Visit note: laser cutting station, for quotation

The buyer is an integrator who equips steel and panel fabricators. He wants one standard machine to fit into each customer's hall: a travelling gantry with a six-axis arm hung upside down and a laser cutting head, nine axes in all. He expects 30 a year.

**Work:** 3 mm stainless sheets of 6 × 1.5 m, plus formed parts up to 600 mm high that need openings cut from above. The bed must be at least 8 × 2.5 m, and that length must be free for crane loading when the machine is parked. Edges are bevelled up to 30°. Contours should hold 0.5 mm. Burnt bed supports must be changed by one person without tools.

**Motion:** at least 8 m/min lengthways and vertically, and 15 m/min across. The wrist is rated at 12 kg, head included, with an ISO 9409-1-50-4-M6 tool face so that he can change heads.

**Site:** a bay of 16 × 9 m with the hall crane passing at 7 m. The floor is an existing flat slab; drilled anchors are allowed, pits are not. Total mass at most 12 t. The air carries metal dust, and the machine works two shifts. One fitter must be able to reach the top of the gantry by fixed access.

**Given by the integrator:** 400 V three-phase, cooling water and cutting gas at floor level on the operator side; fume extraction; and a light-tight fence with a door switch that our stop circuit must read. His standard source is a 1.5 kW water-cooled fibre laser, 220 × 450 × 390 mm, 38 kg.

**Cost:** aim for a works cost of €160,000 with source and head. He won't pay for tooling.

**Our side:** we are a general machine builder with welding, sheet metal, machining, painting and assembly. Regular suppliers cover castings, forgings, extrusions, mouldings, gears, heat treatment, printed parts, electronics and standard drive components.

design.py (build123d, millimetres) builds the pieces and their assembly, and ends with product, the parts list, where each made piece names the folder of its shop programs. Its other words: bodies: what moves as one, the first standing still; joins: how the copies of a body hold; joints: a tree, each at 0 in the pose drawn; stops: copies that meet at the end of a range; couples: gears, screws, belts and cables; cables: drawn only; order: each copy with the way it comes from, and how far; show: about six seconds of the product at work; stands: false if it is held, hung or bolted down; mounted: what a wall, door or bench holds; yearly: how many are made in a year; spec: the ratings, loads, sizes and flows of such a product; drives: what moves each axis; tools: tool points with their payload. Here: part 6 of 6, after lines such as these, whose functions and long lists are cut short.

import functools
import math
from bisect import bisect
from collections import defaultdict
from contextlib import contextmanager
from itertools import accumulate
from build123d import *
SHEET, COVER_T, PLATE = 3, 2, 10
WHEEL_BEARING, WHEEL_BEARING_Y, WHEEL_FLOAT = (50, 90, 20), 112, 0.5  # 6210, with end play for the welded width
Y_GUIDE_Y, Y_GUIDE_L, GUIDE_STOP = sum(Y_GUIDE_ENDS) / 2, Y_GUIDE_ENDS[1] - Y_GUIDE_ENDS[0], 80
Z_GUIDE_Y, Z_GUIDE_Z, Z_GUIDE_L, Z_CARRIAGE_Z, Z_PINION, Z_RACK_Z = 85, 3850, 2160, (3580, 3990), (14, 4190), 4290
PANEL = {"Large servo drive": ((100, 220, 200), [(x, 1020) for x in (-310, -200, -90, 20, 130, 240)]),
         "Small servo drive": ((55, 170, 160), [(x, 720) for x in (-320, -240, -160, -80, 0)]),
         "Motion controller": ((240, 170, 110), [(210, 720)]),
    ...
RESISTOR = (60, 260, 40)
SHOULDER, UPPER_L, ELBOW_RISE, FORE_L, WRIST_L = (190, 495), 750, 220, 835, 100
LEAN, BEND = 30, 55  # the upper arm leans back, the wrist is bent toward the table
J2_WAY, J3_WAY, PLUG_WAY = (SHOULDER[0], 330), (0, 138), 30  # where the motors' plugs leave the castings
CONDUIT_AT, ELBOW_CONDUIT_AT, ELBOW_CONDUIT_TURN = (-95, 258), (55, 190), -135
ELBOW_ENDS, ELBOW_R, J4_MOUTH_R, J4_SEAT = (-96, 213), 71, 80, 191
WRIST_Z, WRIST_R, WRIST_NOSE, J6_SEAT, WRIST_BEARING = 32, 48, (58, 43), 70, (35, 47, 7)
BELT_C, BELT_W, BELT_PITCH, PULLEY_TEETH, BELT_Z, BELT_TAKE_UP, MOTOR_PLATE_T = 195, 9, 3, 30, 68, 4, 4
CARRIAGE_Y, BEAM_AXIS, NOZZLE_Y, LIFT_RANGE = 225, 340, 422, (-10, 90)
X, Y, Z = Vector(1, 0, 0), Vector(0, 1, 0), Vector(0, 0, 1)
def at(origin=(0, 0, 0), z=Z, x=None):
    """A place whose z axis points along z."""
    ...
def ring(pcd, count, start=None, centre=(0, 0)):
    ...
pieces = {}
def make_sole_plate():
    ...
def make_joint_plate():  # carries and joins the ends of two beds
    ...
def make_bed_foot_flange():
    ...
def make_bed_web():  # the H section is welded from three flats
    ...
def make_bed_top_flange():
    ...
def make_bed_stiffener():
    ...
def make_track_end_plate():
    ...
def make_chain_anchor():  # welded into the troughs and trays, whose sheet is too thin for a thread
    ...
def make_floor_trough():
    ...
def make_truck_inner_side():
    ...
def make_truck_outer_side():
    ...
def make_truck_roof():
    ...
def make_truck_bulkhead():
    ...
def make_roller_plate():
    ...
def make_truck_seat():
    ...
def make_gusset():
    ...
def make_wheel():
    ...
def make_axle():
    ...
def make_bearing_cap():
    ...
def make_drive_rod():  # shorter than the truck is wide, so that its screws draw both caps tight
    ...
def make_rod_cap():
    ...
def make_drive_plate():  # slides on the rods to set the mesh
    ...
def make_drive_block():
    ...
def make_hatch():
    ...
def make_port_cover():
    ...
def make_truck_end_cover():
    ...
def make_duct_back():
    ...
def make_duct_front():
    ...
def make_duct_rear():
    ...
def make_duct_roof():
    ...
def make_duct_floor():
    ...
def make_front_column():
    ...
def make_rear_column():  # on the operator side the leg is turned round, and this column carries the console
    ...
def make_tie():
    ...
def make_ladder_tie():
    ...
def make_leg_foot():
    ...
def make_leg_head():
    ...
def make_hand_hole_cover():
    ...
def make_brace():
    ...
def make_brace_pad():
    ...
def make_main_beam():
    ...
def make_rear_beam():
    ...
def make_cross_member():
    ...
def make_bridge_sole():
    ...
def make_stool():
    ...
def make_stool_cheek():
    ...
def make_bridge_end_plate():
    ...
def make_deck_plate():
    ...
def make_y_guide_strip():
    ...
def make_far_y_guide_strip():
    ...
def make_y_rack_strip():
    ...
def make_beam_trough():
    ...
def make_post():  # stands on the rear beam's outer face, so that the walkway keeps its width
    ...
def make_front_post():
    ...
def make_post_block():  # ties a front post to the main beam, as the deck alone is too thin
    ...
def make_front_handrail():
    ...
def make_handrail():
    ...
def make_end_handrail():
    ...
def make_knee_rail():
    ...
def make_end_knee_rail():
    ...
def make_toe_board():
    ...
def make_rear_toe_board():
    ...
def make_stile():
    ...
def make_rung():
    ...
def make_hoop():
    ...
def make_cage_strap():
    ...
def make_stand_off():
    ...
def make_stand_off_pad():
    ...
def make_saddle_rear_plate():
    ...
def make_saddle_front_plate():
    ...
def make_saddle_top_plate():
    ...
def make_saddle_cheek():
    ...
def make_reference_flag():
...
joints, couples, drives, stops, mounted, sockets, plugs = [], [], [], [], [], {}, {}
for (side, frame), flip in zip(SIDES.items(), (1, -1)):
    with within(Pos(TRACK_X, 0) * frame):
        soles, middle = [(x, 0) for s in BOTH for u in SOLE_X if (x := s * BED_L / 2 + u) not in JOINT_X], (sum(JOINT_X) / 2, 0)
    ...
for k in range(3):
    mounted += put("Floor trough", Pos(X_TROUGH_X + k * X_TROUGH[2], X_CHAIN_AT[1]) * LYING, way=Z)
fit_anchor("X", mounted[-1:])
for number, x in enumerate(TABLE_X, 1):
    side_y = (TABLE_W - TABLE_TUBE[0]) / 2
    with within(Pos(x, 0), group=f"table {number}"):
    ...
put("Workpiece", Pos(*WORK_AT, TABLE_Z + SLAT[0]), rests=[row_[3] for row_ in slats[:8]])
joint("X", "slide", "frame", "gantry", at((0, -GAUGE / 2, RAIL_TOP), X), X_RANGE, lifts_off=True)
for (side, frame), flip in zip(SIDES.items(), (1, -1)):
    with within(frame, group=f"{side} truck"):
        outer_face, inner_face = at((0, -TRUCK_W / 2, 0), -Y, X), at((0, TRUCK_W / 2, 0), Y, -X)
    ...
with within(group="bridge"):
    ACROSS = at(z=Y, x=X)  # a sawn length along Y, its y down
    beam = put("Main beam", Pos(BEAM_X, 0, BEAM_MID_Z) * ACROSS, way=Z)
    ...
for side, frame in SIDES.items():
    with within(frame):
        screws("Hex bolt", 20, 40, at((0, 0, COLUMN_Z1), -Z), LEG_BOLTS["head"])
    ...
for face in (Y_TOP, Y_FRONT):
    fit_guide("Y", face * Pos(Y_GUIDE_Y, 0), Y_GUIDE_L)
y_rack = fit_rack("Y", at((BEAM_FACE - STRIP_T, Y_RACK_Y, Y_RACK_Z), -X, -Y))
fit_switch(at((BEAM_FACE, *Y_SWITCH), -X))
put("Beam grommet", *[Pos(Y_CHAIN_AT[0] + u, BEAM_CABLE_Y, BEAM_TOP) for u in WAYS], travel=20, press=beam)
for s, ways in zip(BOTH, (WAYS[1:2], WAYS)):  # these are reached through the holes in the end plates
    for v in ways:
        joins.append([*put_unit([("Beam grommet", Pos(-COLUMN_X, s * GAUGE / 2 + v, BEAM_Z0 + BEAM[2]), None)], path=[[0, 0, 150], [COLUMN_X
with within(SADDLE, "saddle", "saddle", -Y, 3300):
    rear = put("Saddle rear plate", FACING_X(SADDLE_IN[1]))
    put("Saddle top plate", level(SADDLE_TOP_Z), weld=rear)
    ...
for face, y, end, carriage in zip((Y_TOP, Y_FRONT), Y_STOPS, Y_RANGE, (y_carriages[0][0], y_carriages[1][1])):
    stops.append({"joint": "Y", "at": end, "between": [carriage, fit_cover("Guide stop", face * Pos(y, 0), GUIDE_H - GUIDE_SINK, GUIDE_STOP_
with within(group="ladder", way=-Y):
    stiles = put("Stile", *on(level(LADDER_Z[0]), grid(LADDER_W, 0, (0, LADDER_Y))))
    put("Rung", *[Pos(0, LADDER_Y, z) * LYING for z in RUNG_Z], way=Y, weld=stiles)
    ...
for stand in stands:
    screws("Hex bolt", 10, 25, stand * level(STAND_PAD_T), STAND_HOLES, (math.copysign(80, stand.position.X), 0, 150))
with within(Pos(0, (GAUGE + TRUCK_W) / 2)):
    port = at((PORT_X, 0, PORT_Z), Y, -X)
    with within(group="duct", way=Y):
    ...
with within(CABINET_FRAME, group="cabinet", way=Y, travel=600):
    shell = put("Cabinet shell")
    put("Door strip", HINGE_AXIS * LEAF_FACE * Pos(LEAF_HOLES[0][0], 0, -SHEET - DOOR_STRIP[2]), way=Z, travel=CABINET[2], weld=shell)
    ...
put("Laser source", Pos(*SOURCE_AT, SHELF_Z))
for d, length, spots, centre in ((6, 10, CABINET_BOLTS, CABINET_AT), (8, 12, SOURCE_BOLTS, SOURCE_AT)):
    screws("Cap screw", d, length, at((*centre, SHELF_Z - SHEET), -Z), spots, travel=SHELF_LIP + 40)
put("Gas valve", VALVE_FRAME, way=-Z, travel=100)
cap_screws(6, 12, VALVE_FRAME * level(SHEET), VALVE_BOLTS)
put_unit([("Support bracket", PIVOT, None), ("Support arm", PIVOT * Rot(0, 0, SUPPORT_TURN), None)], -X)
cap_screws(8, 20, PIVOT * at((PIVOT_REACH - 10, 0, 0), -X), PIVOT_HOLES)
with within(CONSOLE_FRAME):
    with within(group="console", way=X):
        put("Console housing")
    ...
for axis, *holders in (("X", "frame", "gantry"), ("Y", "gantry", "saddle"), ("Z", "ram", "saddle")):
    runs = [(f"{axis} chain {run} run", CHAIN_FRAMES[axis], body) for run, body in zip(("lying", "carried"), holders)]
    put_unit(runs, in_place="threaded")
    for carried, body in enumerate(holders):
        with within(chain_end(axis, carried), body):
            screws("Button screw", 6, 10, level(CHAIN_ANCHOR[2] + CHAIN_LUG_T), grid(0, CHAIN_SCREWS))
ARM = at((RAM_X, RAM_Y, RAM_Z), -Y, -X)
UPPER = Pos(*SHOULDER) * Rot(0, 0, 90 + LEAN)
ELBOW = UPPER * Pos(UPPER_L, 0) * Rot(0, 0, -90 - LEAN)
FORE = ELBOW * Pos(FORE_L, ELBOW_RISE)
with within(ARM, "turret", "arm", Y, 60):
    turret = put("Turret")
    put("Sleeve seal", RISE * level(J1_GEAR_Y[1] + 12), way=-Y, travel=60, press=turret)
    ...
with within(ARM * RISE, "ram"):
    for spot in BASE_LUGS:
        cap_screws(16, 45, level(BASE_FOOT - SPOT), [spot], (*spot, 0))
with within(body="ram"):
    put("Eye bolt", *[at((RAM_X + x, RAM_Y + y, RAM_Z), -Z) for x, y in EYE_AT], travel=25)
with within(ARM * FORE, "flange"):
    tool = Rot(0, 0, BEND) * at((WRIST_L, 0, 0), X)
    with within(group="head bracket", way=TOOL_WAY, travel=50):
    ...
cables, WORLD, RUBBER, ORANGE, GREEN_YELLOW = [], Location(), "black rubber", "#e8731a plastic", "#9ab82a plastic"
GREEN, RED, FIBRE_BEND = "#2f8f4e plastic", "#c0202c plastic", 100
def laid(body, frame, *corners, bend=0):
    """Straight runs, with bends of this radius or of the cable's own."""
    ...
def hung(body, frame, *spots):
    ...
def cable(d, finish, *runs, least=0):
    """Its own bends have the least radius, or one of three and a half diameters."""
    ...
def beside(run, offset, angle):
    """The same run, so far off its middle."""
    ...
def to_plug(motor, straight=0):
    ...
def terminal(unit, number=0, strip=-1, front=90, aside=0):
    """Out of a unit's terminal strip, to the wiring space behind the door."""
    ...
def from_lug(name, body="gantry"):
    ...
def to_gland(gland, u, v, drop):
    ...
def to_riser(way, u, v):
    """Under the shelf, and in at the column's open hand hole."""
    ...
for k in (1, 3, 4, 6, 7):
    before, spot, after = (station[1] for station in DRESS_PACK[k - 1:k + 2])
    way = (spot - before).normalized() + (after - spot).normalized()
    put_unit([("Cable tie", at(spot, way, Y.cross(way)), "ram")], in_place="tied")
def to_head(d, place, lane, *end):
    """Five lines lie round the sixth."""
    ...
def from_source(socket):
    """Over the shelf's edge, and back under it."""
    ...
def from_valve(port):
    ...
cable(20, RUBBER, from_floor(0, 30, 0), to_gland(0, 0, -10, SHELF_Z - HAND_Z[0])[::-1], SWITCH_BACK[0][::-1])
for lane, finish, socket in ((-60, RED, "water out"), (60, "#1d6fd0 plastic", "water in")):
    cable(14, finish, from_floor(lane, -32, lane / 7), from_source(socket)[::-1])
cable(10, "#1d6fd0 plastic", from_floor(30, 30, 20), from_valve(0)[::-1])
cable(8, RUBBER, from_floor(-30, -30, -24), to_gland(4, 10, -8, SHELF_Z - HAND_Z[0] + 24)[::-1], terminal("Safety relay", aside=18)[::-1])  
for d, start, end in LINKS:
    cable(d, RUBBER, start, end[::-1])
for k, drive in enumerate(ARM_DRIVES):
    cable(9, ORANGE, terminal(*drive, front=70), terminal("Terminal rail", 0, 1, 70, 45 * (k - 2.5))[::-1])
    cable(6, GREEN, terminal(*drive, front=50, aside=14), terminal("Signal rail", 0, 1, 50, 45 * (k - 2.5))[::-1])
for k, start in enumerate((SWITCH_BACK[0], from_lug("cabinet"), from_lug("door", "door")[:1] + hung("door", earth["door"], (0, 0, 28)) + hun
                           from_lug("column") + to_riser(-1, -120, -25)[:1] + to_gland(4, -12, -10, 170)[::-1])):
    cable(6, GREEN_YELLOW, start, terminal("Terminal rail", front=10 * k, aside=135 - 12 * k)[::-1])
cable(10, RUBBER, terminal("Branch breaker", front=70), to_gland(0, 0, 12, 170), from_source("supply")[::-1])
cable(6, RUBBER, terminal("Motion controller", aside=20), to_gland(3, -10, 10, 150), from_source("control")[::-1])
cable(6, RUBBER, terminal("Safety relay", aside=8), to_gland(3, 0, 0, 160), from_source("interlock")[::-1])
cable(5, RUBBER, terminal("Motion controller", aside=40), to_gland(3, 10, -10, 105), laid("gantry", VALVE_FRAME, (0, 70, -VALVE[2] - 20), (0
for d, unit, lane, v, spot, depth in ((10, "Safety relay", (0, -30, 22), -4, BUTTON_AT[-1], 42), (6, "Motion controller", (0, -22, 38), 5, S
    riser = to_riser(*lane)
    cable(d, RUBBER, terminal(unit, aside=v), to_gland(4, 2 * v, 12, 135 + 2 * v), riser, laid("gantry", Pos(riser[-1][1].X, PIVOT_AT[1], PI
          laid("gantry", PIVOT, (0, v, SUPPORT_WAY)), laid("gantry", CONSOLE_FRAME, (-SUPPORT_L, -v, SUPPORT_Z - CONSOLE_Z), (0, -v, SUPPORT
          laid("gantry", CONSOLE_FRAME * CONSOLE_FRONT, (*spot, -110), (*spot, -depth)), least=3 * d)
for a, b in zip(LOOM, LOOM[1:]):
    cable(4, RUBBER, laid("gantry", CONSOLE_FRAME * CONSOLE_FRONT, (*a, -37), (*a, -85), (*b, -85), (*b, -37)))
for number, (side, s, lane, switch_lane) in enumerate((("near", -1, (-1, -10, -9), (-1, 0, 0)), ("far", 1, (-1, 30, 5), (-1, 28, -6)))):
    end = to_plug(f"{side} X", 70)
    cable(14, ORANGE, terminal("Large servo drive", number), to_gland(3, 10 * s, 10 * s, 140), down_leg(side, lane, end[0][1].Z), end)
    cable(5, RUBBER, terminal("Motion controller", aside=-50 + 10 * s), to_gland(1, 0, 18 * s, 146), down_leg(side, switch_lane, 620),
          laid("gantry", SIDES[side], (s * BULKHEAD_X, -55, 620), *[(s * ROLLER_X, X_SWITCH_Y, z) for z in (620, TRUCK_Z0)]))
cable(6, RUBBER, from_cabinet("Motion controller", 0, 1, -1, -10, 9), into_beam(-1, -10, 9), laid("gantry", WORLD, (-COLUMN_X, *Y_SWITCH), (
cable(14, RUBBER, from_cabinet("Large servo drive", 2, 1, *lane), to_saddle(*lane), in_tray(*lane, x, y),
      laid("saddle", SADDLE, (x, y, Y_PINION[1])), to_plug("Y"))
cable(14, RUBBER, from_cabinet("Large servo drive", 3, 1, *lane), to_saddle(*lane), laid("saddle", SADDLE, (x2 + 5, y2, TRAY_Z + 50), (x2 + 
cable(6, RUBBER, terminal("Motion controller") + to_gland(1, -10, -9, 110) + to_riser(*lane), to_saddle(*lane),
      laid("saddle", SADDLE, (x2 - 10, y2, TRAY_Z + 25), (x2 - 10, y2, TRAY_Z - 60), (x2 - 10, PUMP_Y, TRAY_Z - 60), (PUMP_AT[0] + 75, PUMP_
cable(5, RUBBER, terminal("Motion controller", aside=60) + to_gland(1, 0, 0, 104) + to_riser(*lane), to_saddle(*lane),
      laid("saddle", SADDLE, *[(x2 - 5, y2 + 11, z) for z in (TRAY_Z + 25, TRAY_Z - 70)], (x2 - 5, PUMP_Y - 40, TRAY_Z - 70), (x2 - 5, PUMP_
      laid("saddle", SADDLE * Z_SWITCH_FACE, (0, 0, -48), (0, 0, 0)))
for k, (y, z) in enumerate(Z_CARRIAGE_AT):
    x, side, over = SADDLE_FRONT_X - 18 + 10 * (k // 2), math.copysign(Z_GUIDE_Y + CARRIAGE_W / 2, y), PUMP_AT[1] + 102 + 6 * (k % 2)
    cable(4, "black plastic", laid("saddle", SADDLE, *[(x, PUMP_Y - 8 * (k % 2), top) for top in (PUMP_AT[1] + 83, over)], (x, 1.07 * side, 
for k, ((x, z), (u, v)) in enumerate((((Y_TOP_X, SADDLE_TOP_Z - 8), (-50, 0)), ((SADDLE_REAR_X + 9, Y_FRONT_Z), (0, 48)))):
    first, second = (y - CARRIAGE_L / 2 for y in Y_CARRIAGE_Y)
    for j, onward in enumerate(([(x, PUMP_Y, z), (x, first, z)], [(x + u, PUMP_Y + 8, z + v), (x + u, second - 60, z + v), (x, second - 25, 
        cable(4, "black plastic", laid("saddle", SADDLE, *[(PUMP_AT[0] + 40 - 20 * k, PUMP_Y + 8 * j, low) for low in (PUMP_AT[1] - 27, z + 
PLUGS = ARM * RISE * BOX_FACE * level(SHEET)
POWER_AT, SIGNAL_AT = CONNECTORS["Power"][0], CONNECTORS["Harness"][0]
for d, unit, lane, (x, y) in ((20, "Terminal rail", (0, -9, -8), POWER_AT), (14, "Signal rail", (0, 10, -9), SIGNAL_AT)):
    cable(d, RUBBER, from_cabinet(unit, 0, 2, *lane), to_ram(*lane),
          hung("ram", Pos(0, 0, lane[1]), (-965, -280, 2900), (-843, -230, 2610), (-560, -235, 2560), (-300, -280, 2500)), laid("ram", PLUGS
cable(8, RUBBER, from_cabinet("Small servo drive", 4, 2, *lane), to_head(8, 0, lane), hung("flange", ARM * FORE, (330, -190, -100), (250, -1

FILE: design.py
TO_HEAD = [(12, RUBBER, from_source("fibre"), (1, -10, -9), [(365, -200, -85), (BEAM_AXIS, -70, 0), (BEAM_AXIS, 0, 0)]),
           (10, "#5db4ea plastic", from_source("to the head"), (1, 10, -9), [(410, -130, -120), (BEAM_AXIS + 28, 30, -28), (BEAM_AXIS + 27, 100, -27)]),
           (10, "#e6e8e6 plastic", from_source("from the head"), (1, 0, 9), [(400, -150, -90), (BEAM_AXIS + 28, 30, 28), (BEAM_AXIS + 27, 100, 27)]),
           (10, RUBBER, from_valve(1), (1, -11, 8), [(425, -130, -100), (BEAM_AXIS + 46, 80, 0), (BEAM_AXIS + 54, 300, 0), (BEAM_AXIS + 50, 342, 0), (BEAM_AXIS + 30, 348, 0)]),
           (6, RUBBER, terminal("Motion controller", aside=-20) + to_gland(2, 10, 9, 84), (1, 11, 6), [(380, -150, -110), (BEAM_AXIS - 60, 10, -20), (BEAM_AXIS - 60, 80, -20)])]
for place, (d, finish, start, lane, end) in enumerate(TO_HEAD, 1):  # the fibre, water in and out, gas, and the height sensor's lead
    cable(d, finish, start, to_riser(*lane), to_head(d, place, lane, *end), least=FIBRE_BEND)


# ---- inside the arm
def up_sleeve(x, z):
    return laid("ram", ARM, (-200, 50, z), (x, 50, z))


BOARD_FACE = PLUGS * at((*BOARD_AT, -SHEET - BOARD_STAND - BOARD[2]), -Z)
for spot, top in zip(BOARD_INLETS, (SUPPLY_PLUG_H, BOARD_PLUG_H)):
    cable(4, RED, laid("ram", PLUGS, (*SIGNAL_AT, -10), (*SIGNAL_AT, -62)), laid("ram", BOARD_FACE, (*spot, 47), (*spot, top)))
cable(4, GREEN_YELLOW, from_lug("arm", "ram")[:1], laid("ram", PLUGS, (ARM_EARTH[0], 41, -8), (ARM_EARTH[0], 41, -45), (*POWER_AT, -45), (*POWER_AT, -10)))
ELBOW_FITTING, IN_ELBOW, IN_FOREARM = ARM * ELBOW * ELBOW_CONDUIT_FACE * Rot(0, 0, ELBOW_CONDUIT_TURN), ARM * ELBOW, ARM * FORE
CONDUIT = (hung("turret", ARM * CONDUIT_FACE, (40, 0, 26), (70, 0, 26), (215, 25, 50))
           + hung("upper arm", ARM * UPPER, (-125, 30, 225), (-30, 10, 190), (70, 8, 138), (260, 16, 127), (440, 20, 120), (640, 12, 113), (UPPER_L - 20, 0, 135))
           + hung("elbow", IN_ELBOW, (-38, 50, 185)) + hung("elbow", ELBOW_FITTING, (128, 0, 62), (78, 0, 28), (50, 0, 26), (30, 0, 26)))
cable(28, "#8d9194 plastic", CONDUIT)
TRUNK = (up_sleeve(3, 10) + laid("turret", ARM, (3, CONDUIT_AT[1], 10), (3, CONDUIT_AT[1], 84), (*CONDUIT_AT, 84), (*CONDUIT_AT, CONDUIT_FACE.position.Z + 26))
         + CONDUIT + laid("elbow", ELBOW_FITTING, (0, 0, 26), (0, 0, -36)))


def through_j4(v):
    return laid("elbow", IN_ELBOW, (-15, 180, 25), (-15, ELBOW_RISE + v, 0), (J4_SEAT + 45, ELBOW_RISE + v, 0)) + laid("forearm", IN_FOREARM, (-290, v, 0))


# Each motor's bundle: the diameter of its power lead, and its way
HARNESS = {"J1": (8, up_sleeve(-15, -4) + laid("turret", ARM, (-15, SLEEVE_Y[1] + 6, -4)) + to_plug("J1", 10)),
           "J2": (8, up_sleeve(12, -9) + laid("turret", ARM, (12, 262, -9), (110, 262, 0), (*J2_WAY, 0)) + to_plug("J2", 48)),
           "J3": (7, beside(TRUNK, 6, 0) + laid("elbow", IN_ELBOW, (*J3_WAY, 20)) + to_plug("J3", 31)),
           "J4": (5, beside(TRUNK, 7, 180) + laid("elbow", IN_ELBOW, (12, 172, 25), (12, 190, -35)) + to_plug("J4", 35)),
           "J5": (4, beside(TRUNK, 7, 100) + through_j4(5) + laid("forearm", IN_FOREARM, *[(-BELT_C - 29, 27, z) for z in (-18, -68)], (-BELT_C + 52, 30, -66)) + to_plug("J5", 20)),
           "J6": (4, beside(TRUNK, 7, 260) + through_j4(-5) + laid("forearm", IN_FOREARM, *[(-BELT_C - 29, -27, z) for z in (-18, -70)], (-100, -27, -70), (0, 0, -70)) + to_plug("J6"))}
for (d, way), power, signal, outlet in zip(HARNESS.values(), ring(28, 6, centre=POWER_AT), ring(20, 6, centre=SIGNAL_AT), BOARD_OUTLETS):
    cable(d, ORANGE, laid("ram", PLUGS, (*power, -10), (*power, -70)), beside(way, 2.5, 0))
    cable(4, GREEN, laid("ram", PLUGS, (*signal, -10), (*signal, -70)), beside(way, d / 2 + 0.5, 120))
    cable(3, RED, laid("ram", BOARD_FACE, (*outlet, BOARD_PLUG_H), (*outlet, 50)), beside(way, d / 2 + 0.5, 240))


def reach(forward, aside):
    """Joint angles that move the nozzle so far over the sheet, with the head upright."""
    wrist = FORE.position - Vector(SHOULDER)
    nozzle, fore = FORE.position.X + BEAM_AXIS, math.hypot(FORE_L, ELBOW_RISE)
    x, y = wrist.X + math.hypot(nozzle + forward, aside) - nozzle, wrist.Y
    span = math.hypot(x, y)
    upper = math.atan2(y, x) + math.acos((UPPER_L ** 2 + span ** 2 - fore ** 2) / (2 * UPPER_L * span))
    lower = math.degrees(math.atan2(y - UPPER_L * math.sin(upper), x - UPPER_L * math.cos(upper)) - math.atan2(ELBOW_RISE, FORE_L))
    j2 = 90 + LEAN - math.degrees(upper)
    return {"J1": round(math.degrees(math.atan2(aside, nozzle + forward)), 2), "J2": round(j2, 2), "J3": round(-lower - j2, 2), "J5": round(-lower, 2)}


CUT_D = 700
show = [{"move": {"Lift": 60, "Z": 150, "X": -150, "Y": 300, "J1": -25}, "seconds": 1.1},
        {"move": {"Lift": 0, "Z": -56, "X": -300, "Y": 600, **reach(0, 0)}, "seconds": 1.1},
        *[{"move": reach(*spot), "seconds": 0.1, "steady": True} for spot in ring(CUT_D, 24, 195, (CUT_D / 2, 0))],
        {"move": {"J4": 25, "J6": 30}, "seconds": 0.4},
        {"move": {"Z": -78}, "seconds": 0.2},
        {"move": {"Y": 200, "X": -150}, "seconds": 1.3, "steady": True},
        {"move": {"J4": 0, "J6": 0, "X": 0, "Y": 0, "Z": 0}, "seconds": 1}]


def placed(piece, shape):
    return [spot * shape for spot in places[piece]]


if __name__ == "__main__":
    assembly = Compound(children=[
        *placed("Sole plate", make_sole_plate()),  # Sole plate
        *placed("Joint plate", make_joint_plate()),  # Joint plate
        *placed("Floor anchor", make_floor_anchor()),  # Floor anchor
        *placed("Nut M16", make_nut(16)),  # Nut M16
        *placed("Bed foot flange", make_bed_foot_flange()),  # Bed foot flange
        *placed("Bed web", make_bed_web()),  # Bed web
        *placed("Bed top flange", make_bed_top_flange()),  # Bed top flange
        *placed("Bed stiffener", make_bed_stiffener()),  # Bed stiffener
        *placed("Track end plate", make_track_end_plate()),  # Track end plate
        *placed("Reference flag", make_reference_flag()),  # Reference flag
        *placed("Floor trough", make_floor_trough()),  # Floor trough
        *placed("Chain anchor", make_chain_anchor()),  # Chain anchor
        *placed("Table side rail", make_table_side_rail()),  # Table side rail
        *placed("Table cross rail", make_table_cross_rail()),  # Table cross rail
        *placed("Table centre rail", make_table_centre_rail()),  # Table centre rail
        *placed("Table leg", make_table_leg()),  # Table leg
        *placed("Leg collar", make_leg_collar()),  # Leg collar
        *placed("Table foot", make_table_foot()),  # Table foot
        *placed("Comb", make_comb()),  # Comb
        *placed("Slat", make_slat()),  # Slat
        *placed("Truck inner side", make_truck_inner_side()),  # Truck inner side
        *placed("Truck bulkhead", make_truck_bulkhead()),  # Truck bulkhead
        *placed("Roller plate", make_roller_plate()),  # Roller plate
        *placed("Truck outer side", make_truck_outer_side()),  # Truck outer side
        *placed("Truck roof", make_truck_roof()),  # Truck roof
        *placed("Truck seat", make_truck_seat()),  # Truck seat
        *placed("Gusset", make_gusset()),  # Gusset
        *placed("Axle", make_axle()),  # Axle
        *placed("Wheel", make_wheel()),  # Wheel
        *placed("Bearing cap", make_bearing_cap()),  # Bearing cap
        *placed("Truck end cover", make_truck_end_cover()),  # Truck end cover
        *placed("Drive plate", make_drive_plate()),  # Drive plate
        *placed("Drive block", make_drive_block()),  # Drive block
        *placed("Drive rod", make_drive_rod()),  # Drive rod
        *placed("Rod cap", make_rod_cap()),  # Rod cap
        *placed("Hatch", make_hatch()),  # Hatch
        *placed("Port cover", make_port_cover()),  # Port cover
        *placed("Leg foot", make_leg_foot()),  # Leg foot
        *placed("Front column", make_front_column()),  # Front column
        *placed("Rear column", make_rear_column()),  # Rear column
        *placed("Tie", make_tie()),  # Tie
        *placed("Ladder tie", make_ladder_tie()),  # Ladder tie
        *placed("Leg head", make_leg_head()),  # Leg head
        *placed("Hand hole cover", make_hand_hole_cover()),  # Hand hole cover
        *placed("Shelf arm", make_shelf_arm()),  # Shelf arm
        *placed("Shelf", make_shelf()),  # Shelf
        *placed("Main beam", make_main_beam()),  # Main beam
        *placed("Cross member", make_cross_member()),  # Cross member
        *placed("Rear beam", make_rear_beam()),  # Rear beam
        *placed("Stool", make_stool()),  # Stool
        *placed("Bridge sole", make_bridge_sole()),  # Bridge sole
        *placed("Stool cheek", make_stool_cheek()),  # Stool cheek
        *placed("Bridge end plate", make_bridge_end_plate()),  # Bridge end plate
        *placed("Deck plate", make_deck_plate()),  # Deck plate
        *placed("Beam trough", make_beam_trough()),  # Beam trough
        *placed("Y guide strip", make_y_guide_strip()),  # Y guide strip
        *placed("Far Y guide strip", make_far_y_guide_strip()),  # Far Y guide strip
        *placed("Y rack strip", make_y_rack_strip()),  # Y rack strip
        *placed("Post", make_post()),  # Post
        *placed("Rear toe board", make_rear_toe_board()),  # Rear toe board
        *placed("Post block", make_post_block()),  # Post block
        *placed("Front post", make_front_post()),  # Front post
        *placed("Front handrail", make_front_handrail()),  # Front handrail
        *placed("Knee rail", make_knee_rail()),  # Knee rail
        *placed("End knee rail", make_end_knee_rail()),  # End knee rail
        *placed("Handrail", make_handrail()),  # Handrail
        *placed("End handrail", make_end_handrail()),  # End handrail
        *placed("Toe board", make_toe_board()),  # Toe board
        *placed("Brace", make_brace()),  # Brace
        *placed("Brace pad", make_brace_pad()),  # Brace pad
        *placed("Saddle rear plate", make_saddle_rear_plate()),  # Saddle rear plate
        *placed("Saddle top plate", make_saddle_top_plate()),  # Saddle top plate
        *placed("Saddle cheek", make_saddle_cheek()),  # Saddle cheek
        *placed("Saddle front plate", make_saddle_front_plate()),  # Saddle front plate
        *placed("Saddle wing", make_saddle_wing()),  # Saddle wing
        *placed("Tray bracket", make_tray_bracket()),  # Tray bracket
        *placed("Chain tray", make_chain_tray()),  # Chain tray
        *placed("Chain upright", make_chain_upright()),  # Chain upright
        *placed("Ram flange", make_ram_flange()),  # Ram flange
        *placed("Ram tube", make_ram_tube()),  # Ram tube
        *placed("Ram cap", make_ram_cap()),  # Ram cap
        *placed("Base dowel", make_dowel("Base dowel")),  # Base dowel
        *placed("Z guide strip", make_z_guide_strip()),  # Z guide strip
        *placed("Z rack strip", make_z_rack_strip()),  # Z rack strip
        *placed("Ram trough", make_ram_trough()),  # Ram trough
        *placed("Trough strap", make_trough_strap()),  # Trough strap
        *placed("Ram stop", make_ram_stop()),  # Ram stop
        *placed("Stile", make_stile()),  # Stile
        *placed("Rung", make_rung()),  # Rung
        *placed("Hoop", make_hoop()),  # Hoop
        *placed("Cage strap", make_cage_strap()),  # Cage strap
        *placed("Stand-off", make_stand_off()),  # Stand-off
        *placed("Stand-off pad", make_stand_off_pad()),  # Stand-off pad
        *placed("Duct back", make_duct_back()),  # Duct back
        *placed("Duct front", make_duct_front()),  # Duct front
        *placed("Duct rear", make_duct_rear()),  # Duct rear
        *placed("Duct roof", make_duct_roof()),  # Duct roof
        *placed("Duct floor", make_duct_floor()),  # Duct floor
        *placed("Cabinet shell", make_cabinet_shell()),  # Cabinet shell
        *placed("Door strip", make_door_strip()),  # Door strip
        *placed("Cabinet floor", make_cabinet_floor()),  # Cabinet floor
        *placed("Mounting plate", make_mounting_plate()),  # Mounting plate
        *placed("Cabinet roof", make_cabinet_roof()),  # Cabinet roof
        *placed("Cabinet door", make_cabinet_door()),  # Cabinet door
        *placed("Door sill", make_door_sill()),  # Door sill
        *placed("Door upright", make_door_upright()),  # Door upright
        *placed("Door rail", make_door_rail()),  # Door rail
        *placed("Door gasket", make_door_gasket()),  # Door gasket
        *placed("Door lock", make_door_lock()),  # Door lock
        *placed("Lock tongue", make_lock_tongue()),  # Lock tongue
        *placed("Hinge leaf", make_hinge(leaf=True)),  # Hinge leaf
        *placed("Hinge wing", make_hinge(leaf=False)),  # Hinge wing
        *placed("Console fascia", make_console_fascia()),  # Console fascia
        *placed("Console hatch", make_console_hatch()),  # Console hatch
        *placed("Turret", make_turret()),  # Turret
        *placed("Base", make_base()),  # Base
        *placed("Cable sleeve", make_cable_sleeve()),  # Cable sleeve
        *placed("Connector plate", make_connector_plate()),  # Connector plate
        *placed("Brake board", make_brake_board()),  # Brake board
        *placed("J1 pinion", make_j1_pinion()),  # J1 pinion
        *placed("J1 motor cap", make_j1_motor_cap()),  # J1 motor cap
        *placed("J2 motor cover", make_j2_motor_cover()),  # J2 motor cover
        *placed("Upper arm", make_upper_arm()),  # Upper arm

        *placed("Elbow housing", make_elbow_housing()),  # Elbow housing
        *placed("J3 motor cover", make_j3_motor_cover()),  # J3 motor cover
        *placed("Elbow lid", make_elbow_lid()),  # Elbow lid
        *placed("Forearm hub", make_forearm_hub()),  # Forearm hub
        *placed("Guard tube", make_guard_tube()),  # Guard tube
        *placed("J4 coupling", make_j4_coupling()),  # J4 coupling
        *placed("Forearm", make_forearm()),  # Forearm
        *placed("Wrist body", make_wrist_body()),  # Wrist body
        *placed("Wrist trunnion", make_wrist_trunnion()),  # Wrist trunnion
        *placed("Bend motor plate", make_bend_motor_plate()),  # Bend motor plate
        *placed("Fork cover", make_fork_cover()),  # Fork cover
        *placed("Tool flange", make_tool_flange()),  # Tool flange
        *placed("Bracket web", make_bracket_web()),  # Bracket web
        *placed("Bracket flange", make_bracket_flange()),  # Bracket flange
        *placed("Bracket plate", make_bracket_plate()),  # Bracket plate
        *placed("Centring plug", make_centring_plug()),  # Centring plug
        *placed("Head plate", make_head_plate()),  # Head plate
        *placed("Running rail", make_running_rail()),  # Running rail
        *placed("Rail clip", make_rail_clip()),  # Rail clip
        *placed("X rack", make_rack("X")),  # X rack
        *placed("Track buffer", make_buffer("Track buffer")),  # Track buffer
        *placed("Nut M12", make_nut(12)),  # Nut M12
        *placed("Workpiece", make_workpiece()),  # Workpiece
        *placed("Wheel bearing inner ring", make_bearing_ring(WHEEL_BEARING, outer=False)),  # Wheel bearing inner ring
        *placed("Wheel bearing outer ring", make_bearing_ring(WHEEL_BEARING, outer=True)),  # Wheel bearing outer ring
        *placed("Side roller", make_side_roller()),  # Side roller
        *placed("Gearbox 40 case", make_gearbox("case")),  # Gearbox 40 case
        *placed("Gearbox 40 output", make_gearbox("output")),  # Gearbox 40 output
        *placed("Gearbox 40 input", make_gearbox("input")),  # Gearbox 40 input
        *placed("X pinion", make_pinion()),  # X pinion
        *placed("Shaft end washer", make_shaft_end_washer()),  # Shaft end washer
        *placed("Medium servo stator", make_servo("Medium", "stator")),  # Medium servo stator
        *placed("Medium servo rotor", make_servo("Medium", "rotor")),  # Medium servo rotor
        *placed("Medium servo brake", make_servo("Medium", "brake")),  # Medium servo brake
        *placed("Medium servo encoder", make_servo("Medium", "encoder")),  # Medium servo encoder
        *placed("Motor plug", make_motor_plug(23, angled=False)),  # Motor plug
        *placed("Angled motor plug", make_motor_plug(23, angled=True)),  # Angled motor plug
        *placed("Small motor plug", make_motor_plug(12, angled=False)),  # Small motor plug
        *placed("Small angled motor plug", make_motor_plug(12, angled=True)),  # Small angled motor plug
        *placed("Column grommet", make_grommet("Column grommet")),  # Column grommet
        *placed("Earth lug", make_earth_lug()),  # Earth lug
        *placed("Y guide rail", make_guide_rail(Y_GUIDE_L)),  # Y guide rail
        *placed("Y rack", make_rack("Y")),  # Y rack
        *placed("Reference switch", make_reference_switch()),  # Reference switch
        *placed("Beam grommet", make_grommet("Beam grommet")),  # Beam grommet
        *placed("Tray grommet", make_grommet("Tray grommet")),  # Tray grommet
        *placed("Y carriage", make_carriage()),  # Y carriage
        *placed("Z carriage", make_carriage()),  # Z carriage
        *placed("Gearbox 20 case", make_gearbox("case")),  # Gearbox 20 case
        *placed("Gearbox 20 output", make_gearbox("output")),  # Gearbox 20 output
        *placed("Gearbox 20 input", make_gearbox("input")),  # Gearbox 20 input
        *placed("Y pinion", make_pinion()),  # Y pinion
        *placed("Z pinion", make_pinion()),  # Z pinion
        *placed("Large servo stator", make_servo("Large", "stator")),  # Large servo stator
        *placed("Large servo rotor", make_servo("Large", "rotor")),  # Large servo rotor
        *placed("Large servo brake", make_servo("Large", "brake")),  # Large servo brake
        *placed("Large servo encoder", make_servo("Large", "encoder")),  # Large servo encoder
        *placed("Lubrication pump", make_lubrication_pump()),  # Lubrication pump
        *placed("Z guide rail", make_guide_rail(Z_GUIDE_L)),  # Z guide rail
        *placed("Z rack", make_rack("Z")),  # Z rack
        *placed("Ram buffer", make_buffer("Ram buffer")),  # Ram buffer
        *placed("Nut M10", make_nut(10)),  # Nut M10
        *placed("Guide stop", make_guide_stop()),  # Guide stop
        *placed("Cabinet grommet", make_grommet("Cabinet grommet")),  # Cabinet grommet
        *placed("Eye bolt", make_eye_bolt()),  # Eye bolt
        *placed("Filter fan", make_vent("Filter fan")),  # Filter fan
        *placed("Outlet filter", make_vent("Outlet filter")),  # Outlet filter
        *placed("Small outlet filter", make_vent("Small outlet filter")),  # Small outlet filter
        *placed("Wall grommet", make_grommet("Wall grommet")),  # Wall grommet
        *placed("Nut M5", make_nut(5)),  # Nut M5
        *placed("Large servo drive", make_panel_unit(PANEL["Large servo drive"][0])),  # Large servo drive
        *placed("Small servo drive", make_panel_unit(PANEL["Small servo drive"][0])),  # Small servo drive
        *placed("Motion controller", make_panel_unit(PANEL["Motion controller"][0])),  # Motion controller
        *placed("Power supply", make_panel_unit(PANEL["Power supply"][0])),  # Power supply
        *placed("Safety relay", make_panel_unit(PANEL["Safety relay"][0])),  # Safety relay
        *placed("Contactor", make_panel_unit(PANEL["Contactor"][0])),  # Contactor
        *placed("Circuit breaker", make_panel_unit(PANEL["Circuit breaker"][0])),  # Circuit breaker
        *placed("Branch breaker", make_panel_unit(PANEL["Branch breaker"][0])),  # Branch breaker
        *placed("Braking resistor", make_panel_unit(RESISTOR)),  # Braking resistor
        *placed("Terminal rail", make_panel_unit(PANEL["Terminal rail"][0])),  # Terminal rail
        *placed("Signal rail", make_panel_unit(PANEL["Signal rail"][0])),  # Signal rail
        *placed("Fuse block", make_panel_unit(PANEL["Fuse block"][0])),  # Fuse block
        *placed("Main switch", make_button("Main switch")),  # Main switch
        *placed("Ring nut", make_ring_nut()),  # Ring nut
        *placed("Nut M6", make_nut(6)),  # Nut M6
        *placed("Laser source", make_laser_source()),  # Laser source
        *placed("Gas valve", make_gas_valve()),  # Gas valve
        *placed("Support bracket", make_support_bracket()),  # Support bracket
        *placed("Support arm", make_support_arm()),  # Support arm
        *placed("Console housing", make_console_housing()),  # Console housing
        *placed("Console corner", make_console_corner()),  # Console corner
        *placed("Height display", make_screen("Height display", glass=False)),  # Height display
        *placed("Height display glass", make_screen("Height display", glass=True)),  # Height display glass
        *placed("Touch screen", make_screen("Touch screen", glass=False)),  # Touch screen
        *placed("Touch screen glass", make_screen("Touch screen", glass=True)),  # Touch screen glass
        *placed("Push button", make_button("Push button")),  # Push button
        *placed("Red button", make_button("Red button")),  # Red button
        *placed("Signal lamp", make_button("Signal lamp")),  # Signal lamp
        *placed("Selector", make_button("Selector")),  # Selector
        *placed("Emergency stop", make_button("Emergency stop")),  # Emergency stop
        *placed("X chain lying run", make_chain("X", carried=False)),  # X chain lying run
        *placed("X chain carried run", make_chain("X", carried=True)),  # X chain carried run
        *placed("Y chain lying run", make_chain("Y", carried=False)),  # Y chain lying run
        *placed("Y chain carried run", make_chain("Y", carried=True)),  # Y chain carried run
        *placed("Z chain lying run", make_chain("Z", carried=False)),  # Z chain lying run
        *placed("Z chain carried run", make_chain("Z", carried=True)),  # Z chain carried run
        *placed("Sleeve seal", make_sleeve_seal()),  # Sleeve seal
        *placed("O-ring 199", make_o_ring(199)),  # O-ring 199
        *placed("J1 reducer case", make_cycloid("J1", "case")),  # J1 reducer case
        *placed("J1 reducer carrier", make_cycloid("J1", "carrier")),  # J1 reducer carrier
        *placed("J1 reducer input gear", make_cycloid("J1", "input gear")),  # J1 reducer input gear
        *placed("O-ring 100", make_o_ring(100)),  # O-ring 100
        *placed("Harness socket", make_socket("Harness")),  # Harness socket
        *placed("Board standoff", make_board_standoff()),  # Board standoff
        *placed("Harness plug", make_plug("Harness")),  # Harness plug
        *placed("Power socket", make_socket("Power")),  # Power socket
        *placed("Power plug", make_plug("Power")),  # Power plug
        *placed("O-ring 110", make_o_ring(110)),  # O-ring 110
        *placed("O-ring 180", make_o_ring(180)),  # O-ring 180
        *placed("J2 reducer case", make_cycloid("J2", "case")),  # J2 reducer case
        *placed("J2 reducer carrier", make_cycloid("J2", "carrier")),  # J2 reducer carrier
        *placed("O-ring 88", make_o_ring(88)),  # O-ring 88
        *placed("J2 reducer input gear", make_cycloid("J2", "input gear")),  # J2 reducer input gear
        *placed("Conduit elbow", make_conduit_elbow()),  # Conduit elbow
        *placed("O-ring 128", make_o_ring(128)),  # O-ring 128
        *placed("J3 reducer case", make_cycloid("J3", "case")),  # J3 reducer case
        *placed("J3 reducer carrier", make_cycloid("J3", "carrier")),  # J3 reducer carrier
        *placed("O-ring 61", make_o_ring(61)),  # O-ring 61
        *placed("O-ring 95", make_o_ring(95)),  # O-ring 95
        *placed("Elbow servo stator", make_servo("Elbow", "stator")),  # Elbow servo stator
        *placed("Elbow servo rotor", make_servo("Elbow", "rotor")),  # Elbow servo rotor
        *placed("Elbow servo brake", make_servo("Elbow", "brake")),  # Elbow servo brake
        *placed("Elbow servo encoder", make_servo("Elbow", "encoder")),  # Elbow servo encoder
        *placed("J3 reducer input gear", make_cycloid("J3", "input gear")),  # J3 reducer input gear
        *placed("J4 reducer housing", make_wave("J4", "housing")),  # J4 reducer housing
        *placed("J4 reducer output", make_wave("J4", "output")),  # J4 reducer output
        *placed("J4 wave generator", make_wave("J4", "generator")),  # J4 wave generator
        *placed("Hollow servo stator", make_servo("Hollow", "stator")),  # Hollow servo stator
        *placed("Hollow servo rotor", make_servo("Hollow", "rotor")),  # Hollow servo rotor
        *placed("Hollow servo brake", make_servo("Hollow", "brake")),  # Hollow servo brake
        *placed("Hollow servo encoder", make_servo("Hollow", "encoder")),  # Hollow servo encoder
        *placed("J5 reducer housing", make_wave("J5", "housing")),  # J5 reducer housing
        *placed("J5 reducer output", make_wave("J5", "output")),  # J5 reducer output
        *placed("J5 wave generator", make_wave("J5", "generator")),  # J5 wave generator
        *placed("Wrist bearing inner ring", make_bearing_ring(WRIST_BEARING, outer=False)),  # Wrist bearing inner ring
        *placed("Wrist bearing outer ring", make_bearing_ring(WRIST_BEARING, outer=True)),  # Wrist bearing outer ring
        *placed("Bend servo stator", make_servo("Bend", "stator")),  # Bend servo stator
        *placed("Bend servo rotor", make_servo("Bend", "rotor")),  # Bend servo rotor
        *placed("Bend servo brake", make_servo("Bend", "brake")),  # Bend servo brake
        *placed("Bend servo encoder", make_servo("Bend", "encoder")),  # Bend servo encoder
        *placed("Timing pulley", make_timing_pulley()),  # Timing pulley
        *placed("Timing belt", make_timing_belt()),  # Timing belt
        *placed("J6 reducer housing", make_wave("J6", "housing")),  # J6 reducer housing
        *placed("J6 reducer output", make_wave("J6", "output")),  # J6 reducer output
        *placed("J6 wave generator", make_wave("J6", "generator")),  # J6 wave generator
        *placed("Roll servo stator", make_servo("Roll", "stator")),  # Roll servo stator
        *placed("Roll servo rotor", make_servo("Roll", "rotor")),  # Roll servo rotor
        *placed("Roll servo brake", make_servo("Roll", "brake")),  # Roll servo brake
        *placed("Roll servo encoder", make_servo("Roll", "encoder")),  # Roll servo encoder
        *placed("Tool dowel", make_dowel("Tool dowel")),  # Tool dowel
        *placed("Height slide body", make_height_slide("body")),  # Height slide body
        *placed("Height slide motor", make_height_slide("motor")),  # Height slide motor
        *placed("Height slide carriage", make_height_slide("carriage")),  # Height slide carriage
        *placed("Cutting head housing", make_cutting_head("housing")),  # Cutting head housing
        *placed("Cutting head optics", make_cutting_head("optics")),  # Cutting head optics
        *placed("Cutting head nozzle", make_cutting_head("nozzle")),  # Cutting head nozzle
        *placed("Cutting head fibre socket", make_cutting_head("fibre socket")),  # Cutting head fibre socket
        *placed("Cable tie", make_cable_tie()),  # Cable tie
        *placed("Button screw M3x6", make_screw("Button screw", 3, 6)),  # Button screw M3x6
        *placed("Button screw M3x8", make_screw("Button screw", 3, 8)),  # Button screw M3x8
        *placed("Button screw M4x10", make_screw("Button screw", 4, 10)),  # Button screw M4x10
        *placed("Button screw M5x8", make_screw("Button screw", 5, 8)),  # Button screw M5x8
        *placed("Button screw M5x10", make_screw("Button screw", 5, 10)),  # Button screw M5x10
        *placed("Button screw M5x12", make_screw("Button screw", 5, 12)),  # Button screw M5x12
        *placed("Button screw M5x16", make_screw("Button screw", 5, 16)),  # Button screw M5x16
        *placed("Button screw M6x8", make_screw("Button screw", 6, 8)),  # Button screw M6x8
        *placed("Button screw M6x10", make_screw("Button screw", 6, 10)),  # Button screw M6x10

        *placed("Button screw M6x12", make_screw("Button screw", 6, 12)),  # Button screw M6x12
        *placed("Button screw M6x16", make_screw("Button screw", 6, 16)),  # Button screw M6x16
        *placed("Cap screw M3x6", make_screw("Cap screw", 3, 6)),  # Cap screw M3x6
        *placed("Cap screw M3x10", make_screw("Cap screw", 3, 10)),  # Cap screw M3x10
        *placed("Cap screw M3x12", make_screw("Cap screw", 3, 12)),  # Cap screw M3x12
        *placed("Cap screw M4x10", make_screw("Cap screw", 4, 10)),  # Cap screw M4x10
        *placed("Cap screw M4x12", make_screw("Cap screw", 4, 12)),  # Cap screw M4x12
        *placed("Cap screw M4x35", make_screw("Cap screw", 4, 35)),  # Cap screw M4x35
        *placed("Cap screw M5x8", make_screw("Cap screw", 5, 8)),  # Cap screw M5x8
        *placed("Cap screw M5x10", make_screw("Cap screw", 5, 10)),  # Cap screw M5x10
        *placed("Cap screw M5x12", make_screw("Cap screw", 5, 12)),  # Cap screw M5x12
        *placed("Cap screw M5x20", make_screw("Cap screw", 5, 20)),  # Cap screw M5x20
        *placed("Cap screw M5x30", make_screw("Cap screw", 5, 30)),  # Cap screw M5x30
        *placed("Cap screw M5x50", make_screw("Cap screw", 5, 50)),  # Cap screw M5x50
        *placed("Cap screw M6x10", make_screw("Cap screw", 6, 10)),  # Cap screw M6x10
        *placed("Cap screw M6x12", make_screw("Cap screw", 6, 12)),  # Cap screw M6x12
        *placed("Cap screw M6x16", make_screw("Cap screw", 6, 16)),  # Cap screw M6x16
        *placed("Cap screw M6x20", make_screw("Cap screw", 6, 20)),  # Cap screw M6x20
        *placed("Cap screw M6x35", make_screw("Cap screw", 6, 35)),  # Cap screw M6x35
        *placed("Cap screw M8x12", make_screw("Cap screw", 8, 12)),  # Cap screw M8x12
        *placed("Cap screw M8x16", make_screw("Cap screw", 8, 16)),  # Cap screw M8x16
        *placed("Cap screw M8x20", make_screw("Cap screw", 8, 20)),  # Cap screw M8x20
        *placed("Cap screw M8x25", make_screw("Cap screw", 8, 25)),  # Cap screw M8x25
        *placed("Cap screw M8x30", make_screw("Cap screw", 8, 30)),  # Cap screw M8x30
        *placed("Cap screw M8x35", make_screw("Cap screw", 8, 35)),  # Cap screw M8x35
        *placed("Cap screw M10x25", make_screw("Cap screw", 10, 25)),  # Cap screw M10x25
        *placed("Cap screw M10x30", make_screw("Cap screw", 10, 30)),  # Cap screw M10x30
        *placed("Cap screw M10x45", make_screw("Cap screw", 10, 45)),  # Cap screw M10x45
        *placed("Cap screw M12x35", make_screw("Cap screw", 12, 35)),  # Cap screw M12x35
        *placed("Cap screw M16x45", make_screw("Cap screw", 16, 45)),  # Cap screw M16x45
        *placed("Countersunk screw M6x25", make_screw("Countersunk screw", 6, 25)),  # Countersunk screw M6x25
        *placed("Hex bolt M10x25", make_screw("Hex bolt", 10, 25)),  # Hex bolt M10x25
        *placed("Hex bolt M10x30", make_screw("Hex bolt", 10, 30)),  # Hex bolt M10x30
        *placed("Hex bolt M12x25", make_screw("Hex bolt", 12, 25)),  # Hex bolt M12x25
        *placed("Hex bolt M16x40", make_screw("Hex bolt", 16, 40)),  # Hex bolt M16x40
        *placed("Hex bolt M20x35", make_screw("Hex bolt", 20, 35)),  # Hex bolt M20x35
        *placed("Hex bolt M20x40", make_screw("Hex bolt", 20, 40)),  # Hex bolt M20x40
        *placed("Hex bolt M20x50", make_screw("Hex bolt", 20, 50)),  # Hex bolt M20x50
        *placed("Set screw M3x3", make_screw("Set screw", 3, 3)),  # Set screw M3x3
        *placed("Set screw M3x6", make_screw("Set screw", 3, 6)),  # Set screw M3x6
        *placed("Set screw M4x6", make_screw("Set screw", 4, 6)),  # Set screw M4x6
        *placed("Set screw M5x6", make_screw("Set screw", 5, 6)),  # Set screw M5x6
        *placed("Set screw M6x8", make_screw("Set screw", 6, 8)),  # Set screw M6x8
        *placed("Set screw M8x10", make_screw("Set screw", 8, 10)),  # Set screw M8x10
        *placed("Set screw M10x10", make_screw("Set screw", 10, 10)),  # Set screw M10x10
        *placed("Set screw M10x16", make_screw("Set screw", 10, 16)),  # Set screw M10x16
        *placed("Set screw M12x25", make_screw("Set screw", 12, 25)),  # Set screw M12x25
        *placed("Set screw M16x16", make_screw("Set screw", 16, 16)),  # Set screw M16x16
    ])

# The station has no guard against its beam or its moving axes: it needs the user's fence, whose door switch and button box are wired to the floor chain's signal cable.
product = {
    "name": "Nine-axis gantry laser cutting station with an inverted arm",
    "yearly": 30,
    "pieces": pieces,
    "bodies": dict(bodies),
    "joins": joins,
    "joints": joints,
    "couples": couples,
    "drives": drives,
    "stops": stops,
    "cables": cables,
    "order": order,
    "tools": [{"on": head[2], "at": TOOL_POINT, "payload_kg": 2.5}],  # with bracket, slide and head, the wrist's rated 12 kg
    "stands": False,
    "mounted": mounted,  # grout, and the floor screws of tables and troughs, are left out
    "show": show,
    "spec": {"grams": 10200000, "volts": 400},
}
